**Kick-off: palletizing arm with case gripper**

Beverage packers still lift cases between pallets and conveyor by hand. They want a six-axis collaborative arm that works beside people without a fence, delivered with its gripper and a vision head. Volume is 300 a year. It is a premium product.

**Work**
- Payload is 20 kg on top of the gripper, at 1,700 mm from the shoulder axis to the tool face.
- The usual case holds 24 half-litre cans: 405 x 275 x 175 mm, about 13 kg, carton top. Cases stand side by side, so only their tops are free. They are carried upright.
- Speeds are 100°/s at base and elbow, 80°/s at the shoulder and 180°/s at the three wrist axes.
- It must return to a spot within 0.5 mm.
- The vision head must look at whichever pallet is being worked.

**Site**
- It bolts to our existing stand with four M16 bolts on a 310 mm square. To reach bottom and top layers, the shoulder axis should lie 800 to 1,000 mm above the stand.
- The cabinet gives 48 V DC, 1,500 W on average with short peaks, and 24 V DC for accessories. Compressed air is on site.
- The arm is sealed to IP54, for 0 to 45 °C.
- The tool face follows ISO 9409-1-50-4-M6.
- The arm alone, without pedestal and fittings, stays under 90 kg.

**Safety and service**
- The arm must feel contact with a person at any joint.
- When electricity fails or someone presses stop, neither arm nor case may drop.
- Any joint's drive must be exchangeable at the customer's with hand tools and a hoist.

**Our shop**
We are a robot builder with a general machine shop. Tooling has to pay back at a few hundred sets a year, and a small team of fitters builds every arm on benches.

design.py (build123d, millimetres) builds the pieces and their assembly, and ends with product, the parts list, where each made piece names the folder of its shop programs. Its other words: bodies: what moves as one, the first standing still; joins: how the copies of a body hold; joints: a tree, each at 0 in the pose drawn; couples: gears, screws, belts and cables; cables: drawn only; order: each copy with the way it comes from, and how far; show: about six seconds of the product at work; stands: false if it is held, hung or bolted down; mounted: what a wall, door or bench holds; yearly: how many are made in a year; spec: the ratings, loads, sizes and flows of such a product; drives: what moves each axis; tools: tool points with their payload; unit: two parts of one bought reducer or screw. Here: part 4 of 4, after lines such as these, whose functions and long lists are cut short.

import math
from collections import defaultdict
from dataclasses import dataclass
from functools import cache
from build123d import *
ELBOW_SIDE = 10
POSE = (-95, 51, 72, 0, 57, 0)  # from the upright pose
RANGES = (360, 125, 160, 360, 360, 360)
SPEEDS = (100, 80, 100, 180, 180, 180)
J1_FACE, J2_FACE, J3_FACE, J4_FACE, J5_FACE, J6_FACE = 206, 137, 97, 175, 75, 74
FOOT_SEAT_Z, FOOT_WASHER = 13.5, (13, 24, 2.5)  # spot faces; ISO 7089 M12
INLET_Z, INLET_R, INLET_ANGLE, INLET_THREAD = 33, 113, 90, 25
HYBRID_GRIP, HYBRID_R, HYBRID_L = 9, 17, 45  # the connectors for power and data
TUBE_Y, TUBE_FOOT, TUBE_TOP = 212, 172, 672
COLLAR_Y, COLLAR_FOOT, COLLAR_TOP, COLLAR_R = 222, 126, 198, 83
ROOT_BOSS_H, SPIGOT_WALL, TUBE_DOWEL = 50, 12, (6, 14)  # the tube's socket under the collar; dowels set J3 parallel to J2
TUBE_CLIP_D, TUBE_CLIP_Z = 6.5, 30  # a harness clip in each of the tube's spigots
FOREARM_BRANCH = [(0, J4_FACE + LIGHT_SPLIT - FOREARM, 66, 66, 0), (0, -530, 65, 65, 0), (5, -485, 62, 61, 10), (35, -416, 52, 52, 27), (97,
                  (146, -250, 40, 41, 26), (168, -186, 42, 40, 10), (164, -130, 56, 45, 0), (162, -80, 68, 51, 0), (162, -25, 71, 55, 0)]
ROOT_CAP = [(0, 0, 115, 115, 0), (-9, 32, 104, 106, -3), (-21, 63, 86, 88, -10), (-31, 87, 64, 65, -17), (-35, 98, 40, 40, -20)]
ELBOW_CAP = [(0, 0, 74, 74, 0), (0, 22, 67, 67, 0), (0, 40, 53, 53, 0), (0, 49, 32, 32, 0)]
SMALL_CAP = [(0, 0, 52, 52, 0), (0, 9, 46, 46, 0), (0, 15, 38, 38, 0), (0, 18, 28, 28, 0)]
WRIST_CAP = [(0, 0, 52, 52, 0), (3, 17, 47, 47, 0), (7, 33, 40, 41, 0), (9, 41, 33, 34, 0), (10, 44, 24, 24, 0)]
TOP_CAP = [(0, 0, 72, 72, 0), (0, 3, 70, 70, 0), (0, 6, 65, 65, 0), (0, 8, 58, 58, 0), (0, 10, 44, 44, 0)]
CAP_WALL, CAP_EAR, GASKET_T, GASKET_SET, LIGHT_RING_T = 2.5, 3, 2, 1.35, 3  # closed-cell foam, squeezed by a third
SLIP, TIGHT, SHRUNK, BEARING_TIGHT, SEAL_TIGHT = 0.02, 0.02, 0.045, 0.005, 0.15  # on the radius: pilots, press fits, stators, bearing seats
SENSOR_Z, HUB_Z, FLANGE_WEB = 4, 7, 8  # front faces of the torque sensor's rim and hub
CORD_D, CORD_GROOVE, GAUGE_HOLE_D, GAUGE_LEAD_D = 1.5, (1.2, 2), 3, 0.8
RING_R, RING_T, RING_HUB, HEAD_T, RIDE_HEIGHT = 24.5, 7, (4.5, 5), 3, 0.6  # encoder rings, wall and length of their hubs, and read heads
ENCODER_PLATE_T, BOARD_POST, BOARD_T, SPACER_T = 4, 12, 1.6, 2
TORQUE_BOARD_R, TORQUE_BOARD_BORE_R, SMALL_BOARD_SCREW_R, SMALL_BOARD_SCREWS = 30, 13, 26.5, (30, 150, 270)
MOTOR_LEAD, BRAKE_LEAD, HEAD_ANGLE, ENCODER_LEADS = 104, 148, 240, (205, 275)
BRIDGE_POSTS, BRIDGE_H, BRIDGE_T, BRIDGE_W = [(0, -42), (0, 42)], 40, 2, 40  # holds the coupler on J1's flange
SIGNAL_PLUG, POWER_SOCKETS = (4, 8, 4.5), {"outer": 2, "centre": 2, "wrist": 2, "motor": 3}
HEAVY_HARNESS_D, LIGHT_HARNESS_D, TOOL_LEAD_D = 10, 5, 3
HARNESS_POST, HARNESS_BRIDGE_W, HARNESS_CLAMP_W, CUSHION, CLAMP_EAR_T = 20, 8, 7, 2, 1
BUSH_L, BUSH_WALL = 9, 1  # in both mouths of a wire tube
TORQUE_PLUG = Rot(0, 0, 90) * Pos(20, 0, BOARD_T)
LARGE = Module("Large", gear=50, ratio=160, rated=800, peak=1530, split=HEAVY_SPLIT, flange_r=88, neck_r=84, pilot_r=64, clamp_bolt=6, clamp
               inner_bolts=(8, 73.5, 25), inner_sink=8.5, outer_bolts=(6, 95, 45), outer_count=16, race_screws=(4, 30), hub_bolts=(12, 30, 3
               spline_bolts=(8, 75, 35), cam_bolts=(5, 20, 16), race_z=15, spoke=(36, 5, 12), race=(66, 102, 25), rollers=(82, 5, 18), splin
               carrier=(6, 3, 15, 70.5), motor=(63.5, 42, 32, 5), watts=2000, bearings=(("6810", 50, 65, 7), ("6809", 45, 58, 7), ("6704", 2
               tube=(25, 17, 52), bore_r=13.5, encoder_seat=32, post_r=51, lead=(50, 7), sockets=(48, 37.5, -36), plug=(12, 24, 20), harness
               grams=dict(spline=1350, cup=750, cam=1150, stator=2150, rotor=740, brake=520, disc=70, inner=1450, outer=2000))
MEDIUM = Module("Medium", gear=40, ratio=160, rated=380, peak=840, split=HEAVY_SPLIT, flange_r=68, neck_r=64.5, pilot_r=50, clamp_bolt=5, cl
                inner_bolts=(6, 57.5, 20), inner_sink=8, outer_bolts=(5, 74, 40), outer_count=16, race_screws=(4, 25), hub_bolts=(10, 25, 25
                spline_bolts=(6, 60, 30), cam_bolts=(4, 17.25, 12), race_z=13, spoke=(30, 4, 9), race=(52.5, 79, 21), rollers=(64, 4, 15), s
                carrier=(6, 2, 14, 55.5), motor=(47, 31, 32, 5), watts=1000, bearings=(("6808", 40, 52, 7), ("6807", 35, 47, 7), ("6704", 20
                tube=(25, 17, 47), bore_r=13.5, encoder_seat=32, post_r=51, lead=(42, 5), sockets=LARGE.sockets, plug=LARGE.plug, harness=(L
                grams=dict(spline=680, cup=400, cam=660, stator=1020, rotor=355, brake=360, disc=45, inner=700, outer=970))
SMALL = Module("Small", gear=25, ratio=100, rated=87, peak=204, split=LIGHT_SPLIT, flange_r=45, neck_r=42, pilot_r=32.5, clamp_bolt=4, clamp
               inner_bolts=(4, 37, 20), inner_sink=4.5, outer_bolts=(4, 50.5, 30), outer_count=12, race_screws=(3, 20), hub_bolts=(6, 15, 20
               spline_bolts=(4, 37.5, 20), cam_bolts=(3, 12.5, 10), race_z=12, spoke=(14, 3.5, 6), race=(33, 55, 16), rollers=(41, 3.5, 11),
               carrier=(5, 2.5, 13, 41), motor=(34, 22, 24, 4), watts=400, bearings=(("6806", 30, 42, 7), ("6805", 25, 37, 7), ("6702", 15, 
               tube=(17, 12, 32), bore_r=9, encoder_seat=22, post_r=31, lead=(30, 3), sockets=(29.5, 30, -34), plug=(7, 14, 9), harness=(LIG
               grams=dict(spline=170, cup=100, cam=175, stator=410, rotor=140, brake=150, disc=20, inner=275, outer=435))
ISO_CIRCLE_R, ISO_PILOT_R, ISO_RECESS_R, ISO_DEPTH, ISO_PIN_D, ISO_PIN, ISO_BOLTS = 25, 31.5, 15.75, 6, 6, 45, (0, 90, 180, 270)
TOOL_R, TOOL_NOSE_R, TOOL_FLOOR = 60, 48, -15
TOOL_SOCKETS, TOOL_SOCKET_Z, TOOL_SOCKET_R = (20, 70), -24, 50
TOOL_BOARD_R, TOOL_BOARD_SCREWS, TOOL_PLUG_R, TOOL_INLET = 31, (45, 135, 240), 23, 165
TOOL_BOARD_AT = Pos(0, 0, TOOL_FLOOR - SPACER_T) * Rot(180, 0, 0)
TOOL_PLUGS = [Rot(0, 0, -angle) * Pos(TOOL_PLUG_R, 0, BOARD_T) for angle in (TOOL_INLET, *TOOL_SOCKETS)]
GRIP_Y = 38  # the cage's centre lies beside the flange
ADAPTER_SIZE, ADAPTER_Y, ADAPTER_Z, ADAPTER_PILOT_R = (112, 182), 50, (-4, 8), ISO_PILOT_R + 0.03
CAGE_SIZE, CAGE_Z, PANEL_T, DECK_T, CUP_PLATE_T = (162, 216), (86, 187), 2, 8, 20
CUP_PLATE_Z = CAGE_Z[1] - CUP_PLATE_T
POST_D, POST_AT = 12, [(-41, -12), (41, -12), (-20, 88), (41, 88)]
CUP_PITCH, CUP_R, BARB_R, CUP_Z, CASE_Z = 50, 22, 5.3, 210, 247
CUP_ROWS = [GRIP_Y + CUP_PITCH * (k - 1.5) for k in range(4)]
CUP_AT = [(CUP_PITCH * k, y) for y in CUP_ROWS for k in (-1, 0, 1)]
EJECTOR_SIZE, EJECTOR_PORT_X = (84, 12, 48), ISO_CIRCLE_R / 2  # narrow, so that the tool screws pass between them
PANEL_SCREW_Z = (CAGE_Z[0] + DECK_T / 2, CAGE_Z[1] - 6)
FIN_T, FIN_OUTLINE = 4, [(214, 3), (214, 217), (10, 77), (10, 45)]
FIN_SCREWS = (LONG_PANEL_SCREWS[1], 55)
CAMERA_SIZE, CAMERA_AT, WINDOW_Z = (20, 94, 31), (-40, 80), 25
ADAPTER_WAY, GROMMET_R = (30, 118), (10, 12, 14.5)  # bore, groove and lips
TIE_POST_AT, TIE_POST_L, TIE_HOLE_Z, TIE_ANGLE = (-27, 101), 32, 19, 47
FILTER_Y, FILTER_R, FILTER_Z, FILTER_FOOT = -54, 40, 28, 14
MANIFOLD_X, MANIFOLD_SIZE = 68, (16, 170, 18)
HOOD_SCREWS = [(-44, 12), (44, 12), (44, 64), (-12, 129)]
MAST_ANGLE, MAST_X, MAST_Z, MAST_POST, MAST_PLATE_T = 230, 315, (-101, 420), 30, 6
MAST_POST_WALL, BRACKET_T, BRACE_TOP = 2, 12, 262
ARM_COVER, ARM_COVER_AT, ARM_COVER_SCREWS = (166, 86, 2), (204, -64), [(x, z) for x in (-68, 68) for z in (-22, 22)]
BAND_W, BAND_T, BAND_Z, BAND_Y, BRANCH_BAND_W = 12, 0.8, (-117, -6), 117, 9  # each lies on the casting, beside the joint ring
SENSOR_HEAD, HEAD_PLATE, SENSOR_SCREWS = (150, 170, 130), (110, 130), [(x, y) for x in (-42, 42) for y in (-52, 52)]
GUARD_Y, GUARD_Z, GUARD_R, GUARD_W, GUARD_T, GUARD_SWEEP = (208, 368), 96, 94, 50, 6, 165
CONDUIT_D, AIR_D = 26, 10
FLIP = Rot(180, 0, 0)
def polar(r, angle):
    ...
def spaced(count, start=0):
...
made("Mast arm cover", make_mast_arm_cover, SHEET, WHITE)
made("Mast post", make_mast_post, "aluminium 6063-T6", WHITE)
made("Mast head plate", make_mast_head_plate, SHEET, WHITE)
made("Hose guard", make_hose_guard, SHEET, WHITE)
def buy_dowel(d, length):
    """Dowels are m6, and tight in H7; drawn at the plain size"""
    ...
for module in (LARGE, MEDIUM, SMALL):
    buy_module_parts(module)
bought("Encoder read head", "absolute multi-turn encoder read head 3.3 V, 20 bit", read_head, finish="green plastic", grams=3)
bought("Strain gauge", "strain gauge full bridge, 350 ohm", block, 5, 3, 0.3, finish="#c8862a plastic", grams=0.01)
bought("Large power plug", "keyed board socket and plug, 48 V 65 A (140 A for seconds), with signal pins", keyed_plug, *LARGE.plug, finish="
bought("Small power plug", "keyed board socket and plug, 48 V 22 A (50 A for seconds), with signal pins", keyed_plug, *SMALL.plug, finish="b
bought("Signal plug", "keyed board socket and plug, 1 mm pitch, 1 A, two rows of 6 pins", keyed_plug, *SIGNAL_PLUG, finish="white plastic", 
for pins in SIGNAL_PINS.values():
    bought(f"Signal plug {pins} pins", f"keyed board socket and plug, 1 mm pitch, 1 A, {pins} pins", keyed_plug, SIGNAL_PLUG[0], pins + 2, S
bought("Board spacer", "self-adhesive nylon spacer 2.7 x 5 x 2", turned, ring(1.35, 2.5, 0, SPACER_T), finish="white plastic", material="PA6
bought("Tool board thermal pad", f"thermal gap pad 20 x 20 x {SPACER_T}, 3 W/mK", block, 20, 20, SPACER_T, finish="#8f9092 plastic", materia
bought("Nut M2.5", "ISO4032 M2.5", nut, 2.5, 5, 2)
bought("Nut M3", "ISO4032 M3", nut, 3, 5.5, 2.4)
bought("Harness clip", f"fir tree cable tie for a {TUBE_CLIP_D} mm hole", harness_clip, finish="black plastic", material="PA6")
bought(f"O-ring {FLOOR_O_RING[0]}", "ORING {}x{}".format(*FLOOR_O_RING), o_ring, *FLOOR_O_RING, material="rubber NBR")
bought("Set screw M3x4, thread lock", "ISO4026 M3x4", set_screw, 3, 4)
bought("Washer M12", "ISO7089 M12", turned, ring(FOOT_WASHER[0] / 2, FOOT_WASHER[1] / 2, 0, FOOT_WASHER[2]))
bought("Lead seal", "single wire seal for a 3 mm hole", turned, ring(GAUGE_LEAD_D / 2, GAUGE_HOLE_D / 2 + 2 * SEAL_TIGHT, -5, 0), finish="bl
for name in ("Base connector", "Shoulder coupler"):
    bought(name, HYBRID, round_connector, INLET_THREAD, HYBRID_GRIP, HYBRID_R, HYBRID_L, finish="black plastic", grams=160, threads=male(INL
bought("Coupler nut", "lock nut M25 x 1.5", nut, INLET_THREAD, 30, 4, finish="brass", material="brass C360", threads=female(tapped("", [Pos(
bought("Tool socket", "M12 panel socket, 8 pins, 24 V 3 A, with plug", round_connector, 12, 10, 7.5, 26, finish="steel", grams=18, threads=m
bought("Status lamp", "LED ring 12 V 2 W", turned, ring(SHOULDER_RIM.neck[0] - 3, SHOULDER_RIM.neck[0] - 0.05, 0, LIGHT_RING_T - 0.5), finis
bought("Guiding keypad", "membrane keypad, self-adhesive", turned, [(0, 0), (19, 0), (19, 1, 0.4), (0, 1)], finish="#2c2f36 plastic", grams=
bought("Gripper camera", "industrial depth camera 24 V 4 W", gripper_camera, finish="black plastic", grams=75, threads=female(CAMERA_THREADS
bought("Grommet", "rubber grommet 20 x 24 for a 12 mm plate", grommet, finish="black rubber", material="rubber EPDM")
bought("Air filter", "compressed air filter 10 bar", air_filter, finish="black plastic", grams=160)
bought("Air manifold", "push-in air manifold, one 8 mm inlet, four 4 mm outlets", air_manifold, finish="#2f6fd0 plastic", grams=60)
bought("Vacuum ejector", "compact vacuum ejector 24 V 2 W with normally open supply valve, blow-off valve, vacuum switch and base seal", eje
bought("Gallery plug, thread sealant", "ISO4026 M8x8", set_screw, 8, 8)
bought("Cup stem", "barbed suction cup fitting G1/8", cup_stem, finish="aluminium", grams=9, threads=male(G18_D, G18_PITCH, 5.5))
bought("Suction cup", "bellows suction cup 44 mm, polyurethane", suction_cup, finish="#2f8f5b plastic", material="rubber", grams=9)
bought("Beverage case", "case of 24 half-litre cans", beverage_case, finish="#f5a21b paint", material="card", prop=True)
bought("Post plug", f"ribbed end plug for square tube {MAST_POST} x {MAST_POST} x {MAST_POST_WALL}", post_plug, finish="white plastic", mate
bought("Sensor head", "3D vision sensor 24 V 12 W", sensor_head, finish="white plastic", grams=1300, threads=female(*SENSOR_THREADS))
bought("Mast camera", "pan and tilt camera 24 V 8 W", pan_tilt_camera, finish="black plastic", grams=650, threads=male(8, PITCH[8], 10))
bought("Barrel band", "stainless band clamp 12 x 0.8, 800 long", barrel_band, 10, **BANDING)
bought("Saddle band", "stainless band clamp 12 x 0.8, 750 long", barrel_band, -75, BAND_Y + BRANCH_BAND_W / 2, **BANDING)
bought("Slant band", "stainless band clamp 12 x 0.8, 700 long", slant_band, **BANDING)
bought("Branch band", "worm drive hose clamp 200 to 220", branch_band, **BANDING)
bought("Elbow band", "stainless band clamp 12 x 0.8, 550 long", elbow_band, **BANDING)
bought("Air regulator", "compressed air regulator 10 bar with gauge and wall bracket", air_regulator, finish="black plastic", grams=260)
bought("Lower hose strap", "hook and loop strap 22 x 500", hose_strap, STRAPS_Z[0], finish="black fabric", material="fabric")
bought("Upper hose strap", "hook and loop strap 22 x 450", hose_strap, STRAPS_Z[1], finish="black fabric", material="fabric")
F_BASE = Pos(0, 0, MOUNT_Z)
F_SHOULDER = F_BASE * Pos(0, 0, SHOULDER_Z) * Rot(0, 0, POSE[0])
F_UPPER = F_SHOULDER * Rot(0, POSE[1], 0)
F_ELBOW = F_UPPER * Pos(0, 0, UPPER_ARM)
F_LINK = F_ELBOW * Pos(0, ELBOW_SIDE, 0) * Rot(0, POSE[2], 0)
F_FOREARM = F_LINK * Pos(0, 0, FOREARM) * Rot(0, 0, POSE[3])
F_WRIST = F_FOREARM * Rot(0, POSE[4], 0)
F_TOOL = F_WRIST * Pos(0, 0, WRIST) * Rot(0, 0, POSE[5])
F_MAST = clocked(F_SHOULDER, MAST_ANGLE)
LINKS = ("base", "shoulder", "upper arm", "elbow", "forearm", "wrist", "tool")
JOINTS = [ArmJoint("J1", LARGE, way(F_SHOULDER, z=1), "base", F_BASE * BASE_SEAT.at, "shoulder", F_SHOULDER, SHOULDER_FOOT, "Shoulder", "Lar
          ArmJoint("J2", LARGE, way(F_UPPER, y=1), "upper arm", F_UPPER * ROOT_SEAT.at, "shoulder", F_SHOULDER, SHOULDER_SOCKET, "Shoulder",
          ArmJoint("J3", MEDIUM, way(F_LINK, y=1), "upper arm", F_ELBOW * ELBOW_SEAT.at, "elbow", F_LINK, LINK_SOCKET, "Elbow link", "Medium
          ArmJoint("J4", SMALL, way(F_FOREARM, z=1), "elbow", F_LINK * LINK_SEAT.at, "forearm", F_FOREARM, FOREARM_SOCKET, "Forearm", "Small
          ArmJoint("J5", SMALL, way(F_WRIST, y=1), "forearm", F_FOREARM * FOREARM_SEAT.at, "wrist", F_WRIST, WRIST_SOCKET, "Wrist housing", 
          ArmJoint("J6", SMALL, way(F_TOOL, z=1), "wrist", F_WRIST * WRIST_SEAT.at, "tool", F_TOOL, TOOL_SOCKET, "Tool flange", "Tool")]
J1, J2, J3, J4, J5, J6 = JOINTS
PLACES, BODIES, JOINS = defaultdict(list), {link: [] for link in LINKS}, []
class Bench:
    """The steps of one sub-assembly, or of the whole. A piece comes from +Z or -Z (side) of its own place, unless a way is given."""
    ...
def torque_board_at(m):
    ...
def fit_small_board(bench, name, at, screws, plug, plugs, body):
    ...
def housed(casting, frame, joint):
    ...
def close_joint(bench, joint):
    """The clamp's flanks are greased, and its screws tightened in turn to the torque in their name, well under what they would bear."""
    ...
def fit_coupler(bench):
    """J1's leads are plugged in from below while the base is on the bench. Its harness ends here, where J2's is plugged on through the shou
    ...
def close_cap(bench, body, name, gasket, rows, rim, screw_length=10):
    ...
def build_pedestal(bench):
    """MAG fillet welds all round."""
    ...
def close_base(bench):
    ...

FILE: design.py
def build_arm(bench):
    base = housed("Base", F_BASE, J1)
    base.put("Base connector", F_BASE * INLET_HOLE.seats[0])
    fit_coupler(base)
    close_base(base)
    bench.mount(base, [0, 0, 1])
    bench.put("Washer M12", *moved(F_BASE, FOOT_SEATS.seats))
    bench.screw(12, 70, moved(F_BASE * Pos(0, 0, FOOT_WASHER[2]), FOOT_SEATS.seats), travel=320)
    bench.put("Shoulder", F_SHOULDER, body="shoulder")
    close_joint(bench, J1)
    upper = housed("Upper arm root", F_UPPER, J2)
    pinned, at = Bench("upper arm tube unit", "upper arm"), F_UPPER * Pos(0, TUBE_Y, TUBE_FOOT)
    tube = pinned.put("Upper arm tube", at)
    pinned.put(buy_dowel(*TUBE_DOWEL), *(at * end.holes[0].places[0] * Pos(0, 0, -TUBE_DOWEL[1] / 2) for end in TUBE_ENDS), join=(tube, "press"))
    for hole, mouth in zip(moved(at, TUBE_CLIP_HOLES.places), (-1, 1)):  # each from its end of the tube, with the harness in it
        path = [[20 * v for v in way(hole, z=-1)], [3 * TUBE_CLIP_Z * v for v in way(at, z=mouth)]]
        pinned.put("Harness clip", hole * Pos(0, 0, SLIP - SPIGOT_WALL), join=(tube, "press"), path=path)
    upper.mount(pinned, way(F_UPPER, z=1))
    JOINS.extend([tube, casting, "glue"] for casting in ("Upper arm root-1", "Elbow housing-1"))  # retaining compound fills the play of both spigots
    upper.flush(8, 25, moved(F_UPPER, ROOT_SOCKET.side_holes.seats))
    upper.put("Tube collar", F_UPPER * Pos(0, COLLAR_Y, COLLAR_FOOT), travel=650, join=("Upper arm root-1", "glue"))  # a bead of silicone, cut to reach the tube's screws
    upper.mount(housed("Elbow housing", F_ELBOW, J3), way(F_UPPER, z=1))
    upper.flush(6, 25, moved(F_ELBOW, ELBOW_SOCKET.side_holes.seats))
    bench.mount(upper, J2.axis)
    close_joint(bench, J2)
    bench.mount(housed("Elbow link", F_LINK, J4), way(F_LINK, y=-1))
    close_joint(bench, J3)
    bench.mount(housed("Forearm", F_FOREARM, J5), J4.axis)
    close_joint(bench, J4)
    bench.mount(housed("Wrist housing", F_WRIST, J6), way(F_WRIST, y=-1))
    close_joint(bench, J5)
    tool = Bench("tool flange unit", "tool")
    tool_flange = tool.put("Tool flange", F_TOOL)
    tool.put("Tool board thermal pad", F_TOOL * Pos(0, 0, TOOL_FLOOR) * FLIP, join=(tool_flange, "glue"))  # under the converter
    fit_small_board(tool, "Tool board", F_TOOL * TOOL_BOARD_AT, TOOL_BOARD_SCREWS, "Small power plug", TOOL_PLUGS, "tool")
    tool.put("Tool socket", *moved(F_TOOL, TOOL_HOLES[-1].seats))
    bench.mount(tool, J6.axis)
    close_joint(bench, J6)
    rim, lit = F_SHOULDER * SHOULDER_RIM.at, dict(body="shoulder", travel=60)
    bench.put("Light gasket", rim * FLIP, **lit)
    light_ring = bench.put("Light ring", rim * Pos(0, 0, -GASKET_SET) * FLIP, **lit)
    bench.put("Status lamp", *PLACES["Light ring"], join=(light_ring, "glue"), **lit)
    close_cap(bench, "shoulder", "Shoulder cap", "Light gasket", TOP_CAP, rim * Pos(0, 0, -GASKET_SET - LIGHT_RING_T), screw_length=14)
    close_cap(bench, "upper arm", "Root cap", "Root gasket", ROOT_CAP, F_UPPER * ROOT_RIM.at)
    close_cap(bench, "upper arm", "Elbow cap", "Elbow gasket", ELBOW_CAP, F_ELBOW * ELBOW_RIM.at)
    close_cap(bench, "elbow", "Small cap", "Small gasket", SMALL_CAP, F_LINK * LINK_RIM.at)
    close_cap(bench, "forearm", "Small cap", "Small gasket", SMALL_CAP, F_FOREARM * FOREARM_RIM.at)
    close_cap(bench, "wrist", "Wrist cap", "Small gasket", WRIST_CAP, F_WRIST * WRIST_RIM.at)


def fit_cups(bench, points):
    stems = bench.put("Cup stem", *moved(F_TOOL, facing(points, CAGE_Z[1])))
    cups = bench.put("Suction cup", *moved(F_TOOL, facing(points, CUP_Z)))
    JOINS.extend([cup, stem, "press"] for cup, stem in zip(cups, stems))  # pushed over the barb


def build_gripper(bench):
    """Built, piped and tried on the bench, and screwed to the arm as one; only the two cups over its screws go on afterwards."""
    down, on_tool = way(F_TOOL, z=1), lambda places: moved(F_TOOL, places)
    top, last_cups = Bench("gripper", "tool"), [(0, y) for y in CUP_ROWS[:2]]
    adapter = top.put("Adapter plate", F_TOOL)
    top.put(buy_dowel(ISO_PIN_D, 14), F_TOOL * Pos(*polar(ISO_CIRCLE_R, ISO_PIN), -ISO_DEPTH), side=-1, join=(adapter, "press"))
    top.put("Gripper post", *on_tool(facing(POST_AT, ADAPTER_Z[1])))
    top.screw(6, 16, on_tool(ADAPTER_HOLES[2].seats))
    top.put("Conduit post", clocked(F_TOOL * Pos(*TIE_POST_AT, ADAPTER_Z[0]), TIE_ANGLE) * FLIP)
    top.screw(6, 16, on_tool(ADAPTER_HOLES[5].seats))
    top.put("Grommet", F_TOOL * Pos(*ADAPTER_WAY), side=-1, travel=30)
    top.put("Gripper hood", F_TOOL)
    top.screw(4, 10, on_tool(facing(HOOD_SCREWS, ADAPTER_Z[1] + CAP_EAR)), lock=PATCH)
    top.put("Gripper camera", F_TOOL)
    top.screw(3, 12, on_tool(ADAPTER_HOLES[3].seats))
    deck = Bench("gripper deck", "tool")
    deck.put("Cage deck", F_TOOL)
    deck.put("Air filter", F_TOOL, side=-1)
    deck.screw(4, 20, on_tool(FILTER_HOLES.seats))
    deck.put("Air manifold", F_TOOL)
    deck.screw(4, 25, on_tool(MANIFOLD_HOLES.seats))
    cage = Bench("gripper cage", "tool")
    cage.put("Cup plate", F_TOOL)
    cage.put("Gallery plug, thread sealant", *(F_TOOL * place * Pos(0, 0, -0.5) for holes in GALLERIES for place in holes.places))
    rows = on_tool(facing([(0, y) for y in CUP_ROWS], CUP_PLATE_Z))
    cage.put("Vacuum ejector", *rows, side=-1)
    cage.screw(4, 12, [row * seat for row in rows for seat in EJECTOR_HOLES.seats])
    fit_cups(cage, [at for at in CUP_AT if at not in last_cups])
    cage.mount(deck, way(F_TOOL, z=-1))
    cage.put("Short cage panel", *on_tool(PANELS["short"]))
    cage.put("Long cage panel", *on_tool(PANELS["long"]))
    near = F_TOOL * PANELS["long"][0] * Pos(0, 0, PANEL_T)
    under_fin = [near * Pos(x, PANEL_SCREW_Z[0]) for x in FIN_SCREWS]
    seats = [F_TOOL * place * Pos(0, 0, PANEL_T) for holes in (CUP_PLATE_HOLES[-1], DECK_HOLES[-1]) for place in holes.places]
    cage.button(4, 10, [seat for seat in seats if all((seat.position - other.position).length > 1 for other in under_fin)])
    cage.put("Lattice bracket", near)
    cage.button(4, 12, [seat * Pos(0, 0, FIN_T) for seat in under_fin])
    top.mount(cage, down)
    top.screw(6, 20, on_tool(CUP_PLATE_HOLES[2].seats))
    bench.mount(top, down)
    bench.screw(6, 16, on_tool(bolt_circle(ISO_CIRCLE_R, ISO_BOLTS, ADAPTER_Z[1])), travel=280)
    fit_cups(bench, last_cups)


def build_dress(bench):
    """The mast is TIG welded, and strapped to the shoulder."""
    bench.put("Air regulator", REGULATOR_AT)
    bench.screw(5, 10, moved(REGULATOR_AT, REGULATOR_HOLES.seats))
    mast = Bench("mast", "shoulder")
    bracket = mast.put("Mast bracket", F_MAST * Rot(90, 0, 0) * Pos(0, 0, -BRACKET_T / 2))
    saddle = mast.put("Mast saddle", F_MAST, along=way(F_MAST, x=-1), join=(bracket, "weld"))
    posts = [mast.put("Mast post", F_MAST * Pos(MAST_X, side * (MAST_POST + BRACKET_T) / 2), along=way(F_MAST, y=side), join=(bracket, "weld")) for side in (-1, 1)]
    top = F_MAST * Pos(MAST_X, 0, MAST_Z[1])
    plate = mast.put("Mast head plate", top)
    JOINS.extend([plate, post, "weld"] for post in posts)
    for post, place in zip(posts, PLACES["Mast post"]):
        mast.put("Post plug", place * Pos(0, 0, MAST_Z[0]), side=-1, travel=40, join=(post, "press"))
    cover = PLACES["Mast bracket"][0] * Pos(*ARM_COVER_AT) * FLIP
    mast.put("Mast arm cover", cover)
    mast.button(6, 12, moved(cover, facing(ARM_COVER_SCREWS, ARM_COVER[2])))
    mast.put("Sensor head", top * Pos(0, 0, MAST_PLATE_T))
    mast.screw(6, 16, moved(top, facing(SENSOR_SCREWS, 0, -1)))
    mast.put("Mast camera", top * Pos(0, 0, MAST_PLATE_T + SENSOR_HEAD[2]))
    bench.mount(mast, way(F_MAST, x=1))
    # The saddle band's ends are hooked round the branch band, the slant band's round the barrel band; the hooks are left off
    strapped = dict(body="shoulder", join=("Shoulder-1", "clamp"), in_place="wound")
    bench.put("Branch band", F_SHOULDER * Pos(0, BAND_Y, 0) * Rot(-90, 0, 0), **strapped)
    for name, z in zip(("Barrel band", "Saddle band"), BAND_Z):
        JOINS.append([bench.put(name, F_SHOULDER * Pos(0, 0, z), **strapped), saddle, "clamp"])
    bench.put("Slant band", F_SHOULDER, **strapped)
    bench.body = "upper arm"
    bench.button(4, 8, moved(*PLACES["Upper arm tube"], BLANKING_THREADS.places))
    bench.put("Elbow band", F_ELBOW, join=("Elbow housing-1", "clamp"), in_place="wound")
    bench.put("Hose guard", F_ELBOW * Pos(0, GUARD_Y[0], GUARD_Z) * Rot(0, 0, 90), along=way(F_ELBOW, x=1))
    bench.button(4, 12, [F_ELBOW * place * Pos(0, 0, GUARD_T) for place in GUARD_SCREWS])
    for name in ("Lower hose strap", "Upper hose strap"):
        bench.put(name, F_UPPER * Pos(0, TUBE_Y, 0), join=("Upper arm tube-1", "tie"), in_place="wound")


LINE = Bench("robot", "base")
build_pedestal(LINE)
build_arm(LINE)
build_dress(LINE)
LINE.body = "tool"
build_gripper(LINE)
LINE.put("Beverage case", F_TOOL)  # hangs on the cups by vacuum; listed with the tool


# ================================================================ cables and tubes
BLACK, GREY, RED, BLUE, SLEEVE = "black rubber", "#77797d plastic", "#c0281e plastic", "#2f7fe0 plastic", "#e4e4ea plastic"


def on(body, frame, *points):
    return [(body, Vector(point(frame, *p))) for p in points]


def cable(d, finish, stations):
    return {"d": d, "finish": finish, "through": [[body, [round(v, 2) for v in at], [round(v, 4) for v in heading]] for body, at, heading in stations]}


def bends(d, corners, bend=3.3):
    """Straight runs; each corner is rounded to bend diameters, or as wide as its neighbours allow."""
    runs = [b - a for (_, a), (_, b) in zip(corners, corners[1:])]
    ways = [run.normalized() for run in runs]
    halves = [0, *(math.tan(math.radians(a.get_angle(b)) / 2) for a, b in zip(ways, ways[1:])), 0]
    widest = [run.length / max(a + b, 0.001) for run, a, b in zip(runs, halves, halves[1:])]
    stations = [(*corners[0], ways[0])]
    for k, (body, at) in enumerate(corners[1:-1]):
        reach = halves[k + 1] * min(bend * d, widest[k], widest[k + 1])
        stations += [(body, at - ways[k] * reach, ways[k]), (body, at + ways[k + 1] * reach, ways[k + 1])]
    stations.append((*corners[-1], ways[-1]))
    return [s for s, after in zip(stations, stations[1:]) if (s[1] - after[1]).length > d / 5] + stations[-1:]


def led(d, finish, corners, **how):
    return cable(d, finish, bends(d, corners, **how))


def headings(points):
    ways = [(b - a).normalized() for (_, a), (_, b) in zip(points, points[1:])]
    return [(*p, (a + b).normalized()) for p, a, b in zip(points, [ways[0], *ways], [*ways, ways[-1]])]


def slack_loop(m):
    """The harness's corners from its plug on the drive board to its clamp."""
    angle, top, z = m.harness[2], m.board_z + BOARD_T, m.harness_z
    x, y, _ = point(plug_places(m)["wrist" if m is MEDIUM else "centre"])
    if m is LARGE:
        return [(x, m.plug[1] / 2, top + 15), (x, 73, top + 15), (-3, 88, top + 22), (*polar(63, angle), z)]
    return [(x, y, top + SMALL.plug[2]), (x, y, z), *[(-45, y, z), (-45, 31, z), (*polar(43, angle), z)] * (m is MEDIUM)]


def through_tube(joint, beyond):
    """The harness from the drive board through its clamp and the wire tube, where it twists, and on past the flange."""
    m = joint.module
    return on(joint.housing, joint.seat, *slack_loop(m), (0, 0, m.harness_z)) + on(joint.output, joint.seat, (0, 0, m.nose_z + BUSH_L), (0, 0, m.nose_z - beyond))

def outer_plug(joint, lead, sideways):
    """The last two points of a harness that enters the outer plug, from the side or from above."""
    depth, _, height = joint.module.plug
    points = [(depth / 2 + k, 0, 0.3 * height) if sideways else (0, 0, height + k) for k in (lead, 0)]
    return on(joint.housing, joint.seat * plug_places(joint.module)["outer"], *points)


def branch_to_plug(joint, use, side):
    """A thin lead that leaves the harness's braid behind the clamp, on that side, for a plug on top of the drive board."""
    m, (d, r, angle) = joint.module, joint.module.harness
    x, y, top = point(Rot(0, 0, -angle) * plug_places(m)[use], z=SIGNAL_PLUG[2])
    z, lane = m.harness_z - 1, side * max(abs(y), d / 2 + 11)
    return on(joint.housing, clocked(joint.seat, angle), (r + 5, side * d / 4, z), (r + 5, lane, z + 2), (x, y, z + 2), (x, y, top))


def branch_at_nose(joint, toward, z):
    """The first two corners of a thin lead that leaves the braid in front of the strain relief."""
    m = joint.module
    return on(joint.output, joint.flange, *((*polar(m.harness[0] / 2 - 1, toward), height) for height in (m.nose_z, z)))


def module_leads(joint):
    m, plugs = joint.module, plug_places(joint.module)
    inside, turning = (lambda *points: on(joint.housing, joint.seat, *points)), (lambda *points: on(joint.output, joint.flange, *points))
    mouth = lambda use, lead=0: point(plugs[use], *((1.5, 0, m.plug[2] + lead) if use == "motor" else (0, 0, SIGNAL_PLUG[2])))
    winding, board = polar(m.lead[0], MOTOR_LEAD), torque_board_at(m)
    yield led(m.lead[1], "#d9731a plastic", inside((*winding, m.plate_z - 3), (*winding, m.brake_z + 5), mouth("motor", 5), mouth("motor")))
    yield led(1.2, RED, inside((*polar(m.brake[0], BRAKE_LEAD), m.brake_z + 5), (*mouth("brake")[:2], m.brake_z + 5), mouth("brake")))
    for use, side, z in (("rotor encoder", -1, -HEAD_T / 2), ("output encoder", 1, ENCODER_PLATE_T + HEAD_T / 2)):
        yield led(1, GREY, inside(point(Rot(0, 0, HEAD_ANGLE), 26, 8 * side, m.encoder_z + z), (*mouth(use)[:2], m.encoder_z + z), mouth(use)))
    x, y, z = point(board * TORQUE_PLUG, 0.5 - SIGNAL_PLUG[0] / 2, 0, 3.5)
    yield led(2, GREY, branch_to_plug(joint, "torque", -1 if m is SMALL else 1))
    yield led(2, GREY, branch_at_nose(joint, math.degrees(math.atan2(y, x)), z) + turning((x, y, z)))
    for x, y in gauge_spots(m):
        share, over = (TORQUE_BOARD_R - 2) / math.hypot(x, y), board.position.Z - BOARD_T - 3.5
        pad = [(x, y, over), (x * share, y * share, over), (x * share, y * share, over + 3.5)] if share < 1 else [(x, y, board.position.Z)]
        yield led(GAUGE_LEAD_D, "#c8862a plastic", turning((x, y, HUB_Z - 0.3), *pad))


def harness():
    """From the base connector through each joint's board to the tool board: loose fine-stranded PTFE wires in a braid, laid slack, which twist a turn each way between two clamps.
    The length in a wire tube is its module's own tail, threaded and given its plug shells on the bench; the torque lead, and in J1 the lamp's, run inside its braid.
    Its far end is plugged in through the next cap's opening. J6's has a loop, and is plugged in while the tool flange is held beside the wrist."""
    heavy, light = HEAVY_HARNESS_D, LIGHT_HARNESS_D
    coupler = on("shoulder", *PLACES["Shoulder coupler"], (0, 0, HYBRID_L))
    low_clip, high_clip = (on("upper arm", place, *((x, 0, -CUSHION - heavy / 2) for x in (66, -66))) for place in PLACES["Harness clip"])
    yield led(heavy, BLACK, on("base", clocked(F_BASE, INLET_ANGLE), *((INLET_R - HYBRID_GRIP - k, 0, INLET_Z) for k in (0, 15.8))) + outer_plug(J1, 15.8, True))
    yield led(heavy, BLACK, through_tube(J1, BRIDGE_H + BRIDGE_T - HYBRID_GRIP))
    yield led(heavy, BLACK, coupler + through_tube(J2, J2_FACE + LARGE.nose_z)[::-1])
    yield led(heavy, BLACK, outer_plug(J2, 51, True)[::-1] + low_clip + high_clip[::-1]
              + on("upper arm", J3.seat, *((*polar(r, angle), MEDIUM.board_z + z) for r, angle, z in ((77, 8, -33), (62, 32, 1), (45, 71, 48)))) + outer_plug(J3, 42, False))
    yield led(light, BLACK, through_tube(J3, J3_FACE - ELBOW_SIDE + MEDIUM.nose_z - SMALL.sockets[0]) + outer_plug(J4, 0, False)[1:])
    yield led(light, BLACK, through_tube(J4, 45) + on("forearm", F_FOREARM, *((0, y, z) for y, z, *_ in FOREARM_BRANCH[2:-2])) + on("forearm", J5.seat, (*polar(50, SMALL.sockets[2]), 120)) + outer_plug(J5, 16, True))
    yield led(light, BLACK, through_tube(J5, 14) + on("wrist", F_WRIST, (33, 37, -10), (51, 0, -22), (33, -34, -34), (0, -42, -44), (0, -41, -99)) + outer_plug(J6, 16, False))
    yield led(light, BLACK, through_tube(J6, BUSH_WALL))
    inlet, z = on("tool", F_TOOL * TOOL_BOARD_AT * TOOL_PLUGS[0], (0, -19, 7), (0, -SMALL.plug[1] / 2, 7)), TOOL_FLOOR - 11.5
    yield led(TOOL_LEAD_D, BLACK, through_tube(J6, BUSH_WALL)[-1:] + on("tool", F_TOOL, (0, 0, z), *((*polar(30, TOOL_INLET + angle), z) for angle in (175, 125, 80))) + inlet)


def small_leads():
    lamp_r, keypad = SHOULDER_RIM.neck[0] - 3, PLACES["Guiding keypad"][0]
    to_lamp = (branch_at_nose(J1, 0, LARGE.nose_z - 14) + on("shoulder", J1.flange, (33, 0, LARGE.nose_z - 26), (33, 0, LARGE.nose_z - 100))
               + on("shoulder", *PLACES["Status lamp"], (lamp_r - 22, 0, 1.2), (lamp_r, 0, 1.2)))
    for run, across in ((branch_to_plug(J1, "aux", -1), way(clocked(J1.seat, LARGE.harness[2]), 1, -1)), (to_lamp, way(J1.flange, y=1))):
        for finish, aside in ((RED, 0.9), (BLACK, -0.9)):
            yield led(1.2, finish, [(body, at + aside * Vector(across)) for body, at in run])
    x, y, z = point(plug_places(SMALL)["aux"], z=SIGNAL_PLUG[2])
    service_loop = on("wrist", J6.seat, (-24, -14, z + 26), (-24, 14, z + 22), (-8, 16, z + 16), (-16, -22, z + 10), (x, -22, z + 9), (x, y, z + 9), (x, y, z))
    yield led(2, GREY, on("wrist", keypad, (0, 0, 0), (0, 0, -10)) + service_loop)
    for angle, plug in zip(TOOL_SOCKETS, TOOL_PLUGS[1:]):
        yield led(4, GREY, on("tool", clocked(F_TOOL, angle), (TOOL_SOCKET_R - 10, 0, TOOL_SOCKET_Z)) + on("tool", F_TOOL * TOOL_BOARD_AT * plug, (SMALL.plug[0] / 2, 0, 6)))


def gripper_lines():
    grip, (x, y), valve_z = (lambda *points: on("tool", F_TOOL, *points)), ADAPTER_WAY, CUP_PLATE_Z - EJECTOR_SIZE[2] + 6
    from_socket = lambda k: on("tool", clocked(F_TOOL, TOOL_SOCKETS[k]), (TOOL_SOCKET_R + 26, 0, TOOL_SOCKET_Z), (TOOL_SOCKET_R + 46, 0, TOOL_SOCKET_Z))
    yield led(4, BLACK, from_socket(0) + grip((x + 6, y - 4, TOOL_SOCKET_Z), (x + 6, y - 4, 24), (31, 100, 56), (28, 58, 76), (28, 58, valve_z), (28, CUP_ROWS[1], valve_z), (9, CUP_ROWS[1], valve_z)))
    yield led(4, SLEEVE, from_socket(1) + grip((x - 6, y + 4, TOOL_SOCKET_Z), (x - 6, y + 4, 26), (10, 176, 48), (-25, 176, 88), (-66.5, 172, 110), (-66.5, CUP_ROWS[-1], valve_z), (-39, CUP_ROWS[-1], valve_z)))
    yield led(8, BLUE, grip((0, FILTER_Y, CAGE_Z[0]), (0, FILTER_Y, CAGE_Z[0] + 34), (MANIFOLD_X - MANIFOLD_SIZE[0] / 2, -42, CAGE_Z[0] + 21)))
    yield led(4, BLUE, grip((66.5, GRIP_Y + MANIFOLD_SIZE[1] / 2, 105), (66.5, 166, 105), (66.5, 166, 142), (66.5, CUP_ROWS[-1], 142), (EJECTOR_SIZE[0] / 2, CUP_ROWS[-1], 142)))
    for row in CUP_ROWS[:-1]:
        yield led(4, BLUE, grip((MANIFOLD_X, row, CAGE_Z[0] + DECK_T + MANIFOLD_SIZE[2]), (MANIFOLD_X, row, CUP_PLATE_Z - 16), (EJECTOR_SIZE[0] / 2, row, CUP_PLATE_Z - 16)))
    for row, after in (CUP_ROWS[:2], CUP_ROWS[2:]):
        yield led(3, GREY, grip((-33, row + 5, valve_z), (-33, after - 5, valve_z)))


# The outside run. The sleeve lies round the foot in a loop that opens and closes as J1 turns; the conduit hangs free from the elbow to the gripper.
DRESS = headings(on("base", F_BASE, (330, 240, -526), (200, 180, -470), (140, 140, -330), (140, 115, -170), (175, 60, -30), (168, -30, 26), (111, -125, 17), (20, -160, 6), (-80, -136, 4), (-150, -55, 12), (-141, 61, 42), (-50, 143, 66), (69, 145, 62))
                 + on("shoulder", F_BASE, (186, 138, 52), (294, 162, 53), (363, 173, 102), (405, 157, 181), (418, 149, 246))
                 + on("upper arm", F_UPPER, (-122, 366, -130), (-132, 310, -18), (-124, 255, 79), (-100, 214, 168), (-68, 164, 262), (-10, 130, 390), (43, 146, 520), (84, 178, 657), (122, 187, 773), (152, 179, 857))
                 + on("forearm", F_FOREARM, (-32, 148, -535), (-72, 105, -514), (-97, 21, -489), (-109, -44, -428), (-107, -56, -298), (-89, -77, -145))
                 + on("wrist", F_TOOL, (3, -152, -169), (-72, -143, -95), (-112, -80, -58), (-116, 0, -45))
                 + on("tool", F_TOOL, (-87, 64, -34), (-37, 118, -32)))
WRAP_FROM, CONDUIT_FROM, STRAP_LOOPS, TIES = 16, 18, (4, 6), (2, 7, 9, 11, 12, 14, 16, 17, 19)
# At each station of the conduit, the side on which the air tube lies: degrees from its right hand toward -Y.
AIR_SIDES = (-20, 0, 10, -10, -80, -150, 150, 130, 90, 60, 55, 40, 0, -60, 0, 10, 40, 80, 130, 150, 130, 105)


def conduit_frames():
    """X points from the conduit to the air tube."""
    for (body, at, heading), side in zip(DRESS[CONDUIT_FROM:], AIR_SIDES):
        yield body, clocked(Plane(at, x_dir=heading.cross(Vector(0, -1, 0)), z_dir=heading).location, -side)


def dress():
    x, y = ADAPTER_WAY
    yield cable(CONDUIT_D + 2, SLEEVE, DRESS[:WRAP_FROM + 1])
    yield cable(CONDUIT_D, BLACK, DRESS[WRAP_FROM:])
    curl = [(0, GUARD_Y[1] + y, GUARD_Z - GUARD_R + z) for y, z in (polar(GUARD_R - CONDUIT_D / 2, angle) for angle in range(90, -91, -30))]
    yield cable(CONDUIT_D - 2, BLACK, headings(on("upper arm", F_ELBOW, (0, 322, 83), *curl, (14, 322, -84), (58, 272, -94), (88, 225, -112), (102, 185, -130))))  # spare length in the guard, drawn apart from the run
    beside = [p for body, frame in conduit_frames() for p in on(body, frame, ((CONDUIT_D + AIR_D) / 2, 0, 0))]
    yield cable(AIR_D, BLUE, headings(beside)[:-1] + bends(AIR_D, beside[-2:] + on("tool", F_TOOL, (x + 2, y + 2, -38), (x + 2, y + 2, 38), (EJECTOR_PORT_X, 50, 34), (EJECTOR_PORT_X, FILTER_Y + 18, FILTER_Z)))[1:])
    yield led(4, BLACK, [DRESS[-1][:2]] + on("tool", F_TOOL, (x - 5, y - 5, -40), (x - 5, y - 5, 34), (CAMERA_AT[0] + CAMERA_SIZE[0] / 2, y - 14, 34)))
    round_column = lambda *turns: on("base", Location(), *((*polar(r, angle), z) for r, angle, z in turns))
    yield led(8, RED, on("base", REGULATOR_AT, (30, 10, 18), (64, 10, 18)) + round_column((84, 285, 335), (82, 320, 240), (130, 335, 110), (300, 345, 4), (360, 345, 4)))
    yield led(AIR_D, BLUE, on("base", REGULATOR_AT, (30, -10, 18), (68, -10, 18)) + round_column((95, 155, 362), (95, 95, 362)) + [DRESS[3][:2]])
    head, back = MAST_Z[1] + MAST_PLATE_T, MAST_X - SENSOR_HEAD[0] / 2
    yield led(6, BLACK, on("shoulder", F_MAST, (MAST_X - 45, 0, head + SENSOR_HEAD[2] + 16), (back - 45, 0, head + SENSOR_HEAD[2] + 16), (back - 45, 0, head + 85), (back, 0, head + 85)), bend=5)
    yield led(6, GREY, on("shoulder", F_MAST, (back, -20, head + 40), (back - 40, -20, head + 40), (back - 40, -20, head - 40), (MAST_X - 22, -20, head - 130), (MAST_X - 22, -20, MAST_Z[0] - 110), (200, -130, -270)) + [DRESS[WRAP_FROM - 3][:2]], bend=6)
    # Spare length of the mast's leads, drawn apart from their runs: a coil on the mast and a bight at the sleeve's end
    yield cable(6, BLACK, headings(on("shoulder", F_MAST, *((MAST_X - 29 - angle / 50, -52 + y, head - 135 + z) for angle in range(-45, 406, 45) for y, z in [polar(32, angle)])))[1:-1])
    yield cable(6, "white plastic", headings(on("shoulder", F_BASE, (422, 144, 200), (432, 147, 144), (428, 143, 90), (408, 136, 68), (388, 130, 90), (396, 133, 133), (403, 140, 175))))


def tie(d, finish, body, frame, loop):
    return cable(d, finish, headings(on(body, frame, loop[-1], *loop, *loop[:2]))[1:-1])


def ties():
    """Nylon ties round conduit and air tube; one holds them to the gripper's post, one hangs them from the guard, and two black loops from the straps."""
    eye = [(0, y, z) for y, z in ((6, TIE_HOLE_Z + 1), (0, TIE_HOLE_Z), (-7, TIE_HOLE_Z - 1), (-19, 13.5), (-35, 22), (-43, 32), (-35, 40), (-19, 42.5), (3, 36), (11, 27))]
    yield tie(3, "white plastic", "tool", *PLACES["Conduit post"], eye)
    yield led(3, "white plastic", on("upper arm", F_ELBOW, (GUARD_W / 2, 255, GUARD_Z), (68, 225, 56), (140, 181, 16)))
    r, (body, at, heading) = CONDUIT_D / 2 + 1, DRESS[WRAP_FROM + 1]
    yield tie(4, "white plastic", body, Plane(at, z_dir=heading).location, [(*polar(r, angle), 0) for angle in spaced(6)])
    loop = [(r + AIR_D, 0, 0), (r + 2, 9, 0), (0, r, 0), (-r, 0, 0), (0, -r, 0), (r + 2, -9, 0)]
    for station, (body, frame) in enumerate(conduit_frames()):
        if station in TIES:
            yield tie(3, "white plastic", body, frame, loop)
        elif station in STRAP_LOOPS:
            yield tie(3, BLACK, body, frame, loop)


CABLES = [*harness(), *(lead for joint in JOINTS for lead in module_leads(joint)), *small_leads(), *gripper_lines(), *dress(), *ties()]


def copies(name):
    shape = SHAPES[name]()
    return [place * shape for place in PLACES[name]]


if __name__ == "__main__":
    assembly = Compound(children=[
        *copies("Floor plate"),  # Floor plate
        *copies("Pedestal column"),  # Pedestal column
        *copies("Pedestal gusset"),  # Pedestal gusset
        *copies("Pedestal top plate"),  # Pedestal top plate
        *copies("Riser plate"),  # Riser plate
        *copies("Base"),  # Base
        *copies("Shoulder"),  # Shoulder
        *copies("Upper arm root"),  # Upper arm root
        *copies("Upper arm tube"),  # Upper arm tube
        *copies("Elbow housing"),  # Elbow housing
        *copies("Elbow link"),  # Elbow link
        *copies("Forearm"),  # Forearm
        *copies("Wrist housing"),  # Wrist housing
        *copies("Tool flange"),  # Tool flange
        *copies("Shoulder cap"),  # Shoulder cap
        *copies("Root cap"),  # Root cap
        *copies("Elbow cap"),  # Elbow cap
        *copies("Small cap"),  # Small cap
        *copies("Wrist cap"),  # Wrist cap
        *copies("Tube collar"),  # Tube collar
        *copies("Light ring"),  # Light ring
        *copies("Light gasket"),  # Light gasket
        *copies("Root gasket"),  # Root gasket
        *copies("Elbow gasket"),  # Elbow gasket
        *copies("Small gasket"),  # Small gasket
        *copies("Large joint ring"),  # Large joint ring
        *copies("Medium joint ring"),  # Medium joint ring
        *copies("Small joint ring"),  # Small joint ring
        *copies("Tool joint ring"),  # Tool joint ring
        *copies("Large clamp half"),  # Large clamp half
        *copies("Medium clamp half"),  # Medium clamp half
        *copies("Small clamp half"),  # Small clamp half
        *copies("Tool clamp half"),  # Tool clamp half
        *copies("Large motor carrier"),  # Large motor carrier
        *copies("Medium motor carrier"),  # Medium motor carrier
        *copies("Small motor carrier"),  # Small motor carrier
        *copies("Large rotor shaft"),  # Large rotor shaft
        *copies("Medium rotor shaft"),  # Medium rotor shaft
        *copies("Small rotor shaft"),  # Small rotor shaft
        *copies("Large rear plate"),  # Large rear plate
        *copies("Medium rear plate"),  # Medium rear plate
        *copies("Small rear plate"),  # Small rear plate
        *copies("Large torque sensor"),  # Large torque sensor
        *copies("Medium torque sensor"),  # Medium torque sensor
        *copies("Small torque sensor"),  # Small torque sensor
        *copies("Large hub ring"),  # Large hub ring
        *copies("Medium hub ring"),  # Medium hub ring
        *copies("Small hub ring"),  # Small hub ring
        *copies("Large output flange"),  # Large output flange
        *copies("Medium output flange"),  # Medium output flange
        *copies("Small output flange"),  # Small output flange
        *copies("Large wire tube"),  # Large wire tube
        *copies("Medium wire tube"),  # Medium wire tube
        *copies("Small wire tube"),  # Small wire tube
        *copies("Large encoder plate"),  # Large encoder plate
        *copies("Small encoder plate"),  # Small encoder plate
        *copies("Coupler bridge"),  # Coupler bridge
        *copies("Large harness bridge"),  # Large harness bridge
        *copies("Medium harness bridge"),  # Medium harness bridge
        *copies("Small harness bridge"),  # Small harness bridge
        *copies("Drive heat sink"),  # Drive heat sink
        *copies("Thermal pad"),  # Thermal pad
        *copies("Large drive board"),  # Large drive board
        *copies("Small drive board"),  # Small drive board
        *copies("Torque board"),  # Torque board
        *copies("Tool board"),  # Tool board
        *copies("Adapter plate"),  # Adapter plate
        *copies("Gripper post"),  # Gripper post
        *copies("Conduit post"),  # Conduit post
        *copies("Gripper hood"),  # Gripper hood
        *copies("Cage deck"),  # Cage deck
        *copies("Cup plate"),  # Cup plate
        *copies("Long cage panel"),  # Long cage panel
        *copies("Short cage panel"),  # Short cage panel
        *copies("Lattice bracket"),  # Lattice bracket
        *copies("Mast saddle"),  # Mast saddle
        *copies("Mast bracket"),  # Mast bracket
        *copies("Mast arm cover"),  # Mast arm cover
        *copies("Mast post"),  # Mast post
        *copies("Mast head plate"),  # Mast head plate
        *copies("Hose guard"),  # Hose guard
        *copies("Large circular spline"),  # Large circular spline
        *copies("Large flexspline"),  # Large flexspline
        *copies("Large wave generator"),  # Large wave generator
        *copies("Large stator"),  # Large stator
        *copies("Large rotor"),  # Large rotor
        *copies("Large inner race"),  # Large inner race
        *copies("Large outer race"),  # Large outer race
        *copies("Large brake"),  # Large brake
        *copies("Large brake disc"),  # Large brake disc
        *copies("Bearing 6810 inner ring"),  # Bearing 6810 inner ring
        *copies("Bearing 6810 outer ring"),  # Bearing 6810 outer ring
        *copies("Bearing 6809 inner ring"),  # Bearing 6809 inner ring
        *copies("Bearing 6809 outer ring"),  # Bearing 6809 outer ring
        *copies("Bearing 6704 inner ring"),  # Bearing 6704 inner ring
        *copies("Bearing 6704 outer ring"),  # Bearing 6704 outer ring
        *copies("Large wave washer"),  # Large wave washer
        *copies("Large shaft seal"),  # Large shaft seal
        *copies("Large tube seal"),  # Large tube seal
        *copies("O-ring 25"),  # O-ring 25
        *copies("Harness bush 17"),  # Harness bush 17
        *copies("Harness clamp 10"),  # Harness clamp 10
        *copies("Large strain relief"),  # Large strain relief
        *copies("Large lip seal"),  # Large lip seal
        *copies("Medium circular spline"),  # Medium circular spline
        *copies("Medium flexspline"),  # Medium flexspline
        *copies("Medium wave generator"),  # Medium wave generator
        *copies("Medium stator"),  # Medium stator
        *copies("Medium rotor"),  # Medium rotor
        *copies("Medium inner race"),  # Medium inner race
        *copies("Medium outer race"),  # Medium outer race
        *copies("Medium brake"),  # Medium brake
        *copies("Medium brake disc"),  # Medium brake disc
        *copies("Bearing 6808 inner ring"),  # Bearing 6808 inner ring
        *copies("Bearing 6808 outer ring"),  # Bearing 6808 outer ring
        *copies("Bearing 6807 inner ring"),  # Bearing 6807 inner ring
        *copies("Bearing 6807 outer ring"),  # Bearing 6807 outer ring
        *copies("Medium wave washer"),  # Medium wave washer
        *copies("Medium shaft seal"),  # Medium shaft seal
        *copies("Medium tube seal"),  # Medium tube seal
        *copies("Harness clamp 5"),  # Harness clamp 5
        *copies("Medium strain relief"),  # Medium strain relief
        *copies("Medium lip seal"),  # Medium lip seal
        *copies("Small circular spline"),  # Small circular spline
        *copies("Small flexspline"),  # Small flexspline
        *copies("Small wave generator"),  # Small wave generator
        *copies("Small stator"),  # Small stator
        *copies("Small rotor"),  # Small rotor
        *copies("Small inner race"),  # Small inner race
        *copies("Small outer race"),  # Small outer race
        *copies("Small brake"),  # Small brake
        *copies("Small brake disc"),  # Small brake disc
        *copies("Bearing 6806 inner ring"),  # Bearing 6806 inner ring
        *copies("Bearing 6806 outer ring"),  # Bearing 6806 outer ring
        *copies("Bearing 6805 inner ring"),  # Bearing 6805 inner ring
        *copies("Bearing 6805 outer ring"),  # Bearing 6805 outer ring
        *copies("Bearing 6702 inner ring"),  # Bearing 6702 inner ring
        *copies("Bearing 6702 outer ring"),  # Bearing 6702 outer ring
        *copies("Small wave washer"),  # Small wave washer
        *copies("Small shaft seal"),  # Small shaft seal
        *copies("Small tube seal"),  # Small tube seal
        *copies("O-ring 17"),  # O-ring 17
        *copies("Harness bush 12"),  # Harness bush 12
        *copies("Small strain relief"),  # Small strain relief
        *copies("Small lip seal"),  # Small lip seal
        *copies("Encoder read head"),  # Encoder read head
        *copies("Strain gauge"),  # Strain gauge
        *copies("Large power plug"),  # Large power plug
        *copies("Small power plug"),  # Small power plug
        *copies("Signal plug"),  # Signal plug
        *copies("Signal plug 4 pins"),  # Signal plug 4 pins
        *copies("Signal plug 5 pins"),  # Signal plug 5 pins
        *copies("Signal plug 6 pins"),  # Signal plug 6 pins
        *copies("Signal plug 7 pins"),  # Signal plug 7 pins
        *copies("Board spacer"),  # Board spacer
        *copies("Tool board thermal pad"),  # Tool board thermal pad
        *copies("Nut M2.5"),  # Nut M2.5
        *copies("Nut M3"),  # Nut M3
        *copies("Harness clip"),  # Harness clip
        *copies("O-ring 215"),  # O-ring 215
        *copies("Set screw M3x4, thread lock"),  # Set screw M3x4, thread lock
        *copies("Washer M12"),  # Washer M12
        *copies("Lead seal"),  # Lead seal
        *copies("Base connector"),  # Base connector
        *copies("Shoulder coupler"),  # Shoulder coupler
        *copies("Coupler nut"),  # Coupler nut
        *copies("Tool socket"),  # Tool socket
        *copies("Status lamp"),  # Status lamp
        *copies("Guiding keypad"),  # Guiding keypad
        *copies("Gripper camera"),  # Gripper camera
        *copies("Grommet"),  # Grommet
        *copies("Air filter"),  # Air filter
        *copies("Air manifold"),  # Air manifold
        *copies("Vacuum ejector"),  # Vacuum ejector
        *copies("Gallery plug, thread sealant"),  # Gallery plug, thread sealant
        *copies("Cup stem"),  # Cup stem
        *copies("Suction cup"),  # Suction cup
        *copies("Beverage case"),  # Beverage case
        *copies("Post plug"),  # Post plug
        *copies("Sensor head"),  # Sensor head
        *copies("Mast camera"),  # Mast camera
        *copies("Barrel band"),  # Barrel band
        *copies("Saddle band"),  # Saddle band
        *copies("Slant band"),  # Slant band
        *copies("Branch band"),  # Branch band
        *copies("Elbow band"),  # Elbow band
        *copies("Air regulator"),  # Air regulator
        *copies("Lower hose strap"),  # Lower hose strap
        *copies("Upper hose strap"),  # Upper hose strap
        *copies("Dowel 8x20"),  # Dowel 8x20
        *copies("Dowel 4x8"),  # Dowel 4x8
        *copies("Cap screw M3x12, thread lock"),  # Cap screw M3x12, thread lock
        *copies("Cap screw M5x16, thread lock"),  # Cap screw M5x16, thread lock
        *copies("Cap screw M8x35, thread lock"),  # Cap screw M8x35, thread lock
        *copies("Cap screw M4x30, thread lock"),  # Cap screw M4x30, thread lock
        *copies("Dowel 6x20"),  # Dowel 6x20
        *copies("Cap screw M12x30, thread lock"),  # Cap screw M12x30, thread lock
        *copies("Dowel 8x30"),  # Dowel 8x30
        *copies("Cap screw M8x25, thread lock"),  # Cap screw M8x25, thread lock
        *copies("Cap screw M2.5x8, thread lock"),  # Cap screw M2.5x8, thread lock
        *copies("Cap screw M3x16, thread lock"),  # Cap screw M3x16, thread lock
        *copies("Encoder ring 32 bore"),  # Encoder ring 32 bore
        *copies("Standoff M3x28, thread lock"),  # Standoff M3x28, thread lock

        *copies("Cap screw M2.5x12, thread lock"),  # Cap screw M2.5x12, thread lock
        *copies("Cap screw M3x10, thread lock"),  # Cap screw M3x10, thread lock
        *copies("Encoder ring 20 bore"),  # Encoder ring 20 bore
        *copies("Cap screw M3x6, thread lock"),  # Cap screw M3x6, thread lock
        *copies("Standoff M3x20, thread lock"),  # Standoff M3x20, thread lock
        *copies("Cap screw M3x8, thread lock"),  # Cap screw M3x8, thread lock
        *copies("Cap screw M6x45, thread lock"),  # Cap screw M6x45, thread lock
        *copies("Standoff M3x40, thread lock"),  # Standoff M3x40, thread lock
        *copies("Cap screw M6x40, thread lock"),  # Cap screw M6x40, thread lock
        *copies("Cap screw M12x70, thread lock"),  # Cap screw M12x70, thread lock
        *copies("Cap screw M6x25, thread lock, 6 N m"),  # Cap screw M6x25, thread lock, 6 N m
        *copies("Dowel 6x14"),  # Dowel 6x14
        *copies("Countersunk screw M8x25, thread lock"),  # Countersunk screw M8x25, thread lock
        *copies("Cap screw M4x12, thread lock"),  # Cap screw M4x12, thread lock
        *copies("Cap screw M6x30, thread lock"),  # Cap screw M6x30, thread lock
        *copies("Cap screw M4x25, thread lock"),  # Cap screw M4x25, thread lock
        *copies("Dowel 5x16"),  # Dowel 5x16
        *copies("Cap screw M10x25, thread lock"),  # Cap screw M10x25, thread lock
        *copies("Dowel 6x28"),  # Dowel 6x28
        *copies("Cap screw M6x20, thread lock"),  # Cap screw M6x20, thread lock
        *copies("Standoff M3x12, thread lock"),  # Standoff M3x12, thread lock
        *copies("Cap screw M5x40, thread lock"),  # Cap screw M5x40, thread lock
        *copies("Countersunk screw M6x25, thread lock"),  # Countersunk screw M6x25, thread lock
        *copies("Cap screw M4x20, thread lock"),  # Cap screw M4x20, thread lock
        *copies("Cap screw M3x20, thread lock"),  # Cap screw M3x20, thread lock
        *copies("Dowel 3x12"),  # Dowel 3x12
        *copies("Dowel 4x26"),  # Dowel 4x26
        *copies("Encoder ring 22 bore"),  # Encoder ring 22 bore
        *copies("Standoff M3x25, thread lock"),  # Standoff M3x25, thread lock
        *copies("Encoder ring 15 bore"),  # Encoder ring 15 bore
        *copies("Cap screw M5x25, thread lock, 3.4 N m"),  # Cap screw M5x25, thread lock, 3.4 N m
        *copies("Cap screw M4x25, thread lock, 1.7 N m"),  # Cap screw M4x25, thread lock, 1.7 N m
        *copies("Cap screw M3x14, nylon patch lock"),  # Cap screw M3x14, nylon patch lock
        *copies("Cap screw M3x10, nylon patch lock"),  # Cap screw M3x10, nylon patch lock
        *copies("Cap screw M5x10, thread lock"),  # Cap screw M5x10, thread lock
        *copies("Button screw M6x12, thread lock"),  # Button screw M6x12, thread lock
        *copies("Cap screw M6x16, thread lock"),  # Cap screw M6x16, thread lock
        *copies("Button screw M4x8, thread lock"),  # Button screw M4x8, thread lock
        *copies("Button screw M4x12, thread lock"),  # Button screw M4x12, thread lock
        *copies("Cap screw M4x10, nylon patch lock"),  # Cap screw M4x10, nylon patch lock
        *copies("Button screw M4x10, thread lock"),  # Button screw M4x10, thread lock
    ])

ARM_GRAMS = 79000
FITTINGS_GRAMS = 56000  # estimated: pedestal and riser 46 kg, gripper 5.5 kg, mast and guard 4.5 kg

product = {
    "name": "Six-axis collaborative palletizing robot arm with suction case gripper",
    "yearly": 300,
    "pieces": PIECES,
    "bodies": BODIES,
    "joins": JOINS,
    # The ranges are the arm's own. The cell's controller keeps to less, for the outside hoses and to keep the gripper off arm and mast.
    "joints": [*({"name": j.name, "type": "hinge", "on": LINKS[k], "moves": LINKS[k + 1], "at": point(j.seat), "axis": j.axis, "range": [-RANGES[k] - POSE[k], RANGES[k] - POSE[k]]} for k, j in enumerate(JOINTS)),
               *({"name": j.rotor, "type": "hinge", "on": j.housing, "moves": j.rotor, "at": point(j.seat, z=j.module.motor_z), "axis": j.axis} for j in JOINTS)],
    "couples": [{"follows": j.rotor, "drive": j.name, "ratio": j.module.ratio * (-1 if j.housing == LINKS[k] else 1), "between": [j.copies["cam"], j.copies["cup"]], "unit": True} for k, j in enumerate(JOINTS)],
    "drives": [{"joint": j.name, "by": [j.copies["stator"], j.copies["rotor"]], "rated": j.module.rated, "peak": j.module.peak, "speed": speed, "brake": True} for j, speed in zip(JOINTS, SPEEDS)],
    "tools": [{"on": "Tool flange-1", "at": point(F_TOOL), "payload_kg": 20}],
    # Rails. Three of 48 V come from the controller's cabinet by the base connector and the harness, each with its own fuse there. The braking resistor, there too, holds them under 53 V.
    #   Motor rail, 63 A fuse, 60 A lasting and 140 A for seconds (all six motors at their rating take 130 A): by two stop contactors and 8 mm2 cores to J1, J2 and J3;
    #     from J3's board by a 20 A fuse and 2.5 mm2 cores to J4, J5 and J6.
    #   Brake rail, 3 A fuse: by the safety relay to the six brake coils and nothing else, so a motor that feeds back can't hold a brake open.
    #   Logic rail, 3.5 A fuse, always on. On each drive board it gives 12 V 1 A for gate drivers and lamp, and from that two rails of 3.3 V 0.3 A, one for each safety channel;
    #     on the tool board, behind a 2.5 A fuse, 24 V 3 A for the two M12 sockets.
    #   A stop button cuts motor and brake rail, and all six spring brakes close. The ejectors' valves are open without power, so the case stays on the cups.
    #   To free a person, a hold-to-run button at the cabinet feeds the brake rail alone, and the chosen joint's board lets its brake go.
    # In each joint: the motor hangs on the board's three-phase bridge by the orange lead; the brake on its low-side switch, pulsed to 24 V, by the red lead;
    #   the read heads on its serial inputs by the grey flat leads; the strain gauges on the torque board, and that on the drive board by the grey lead, which shares the harness's braid in the wire tube.
    #   Each safety channel has its own supply, processor, bus transceiver, encoder, gauge bridge and converter. The first runs the motor; the second watches it, and can cut gate supply and brake.
    # The status lamp hangs on J1's auxiliary plug, the keypad on J6's.
    # Each tool socket serves two ejectors: an output for each supply valve, one for both blow-off valves, and an input for each vacuum switch.
    # Outside, from the cabinet: compressed air (blue tube, filter, manifold, ejectors), and 24 V 1 A with data for the gripper's camera (in the conduit) and for the mast. There is no fan.
    "cables": CABLES,
    "order": LINE.steps,
    "show": [{"move": {"J2": -22, "J3": 4, "J5": 18}, "seconds": 0.7},
             {"move": {"J1": -45, "J2": -26, "J3": 68, "J5": -42, "J6": 30}, "seconds": 1.1},
             {"move": {"J1": -120, "J2": 24, "J3": -93, "J5": 69, "J6": 75}, "seconds": 2.4},
             {"move": {"J1": -55, "J2": -25, "J3": 10, "J4": 35, "J5": 15, "J6": -45}, "seconds": 1.6},
             {"move": {"J1": 0, "J2": 0, "J3": 0, "J4": 0, "J5": 0, "J6": 0}, "seconds": 1}],
    "stands": False,
    "mounted": ["Floor plate-1"],  # by four M16 bolts of the stand
    # The flow is one row of cups: 0.7 bar below the room's air, not above it
    "spec": {"grams": ARM_GRAMS + FITTINGS_GRAMS, "volts": 48, "watts": 1500, "ip": 54, "celsius": [0, 45], "mates": [["Tool flange-1", "PCD 50"]],
             "flows": [{"of": "air", "bar": 0.7, "in": point(F_TOOL, 0, CUP_ROWS[0], CUP_Z), "out": point(F_TOOL, EJECTOR_PORT_X, CUP_ROWS[0], CUP_PLATE_Z + 1), "bore": 3.5}]},
}
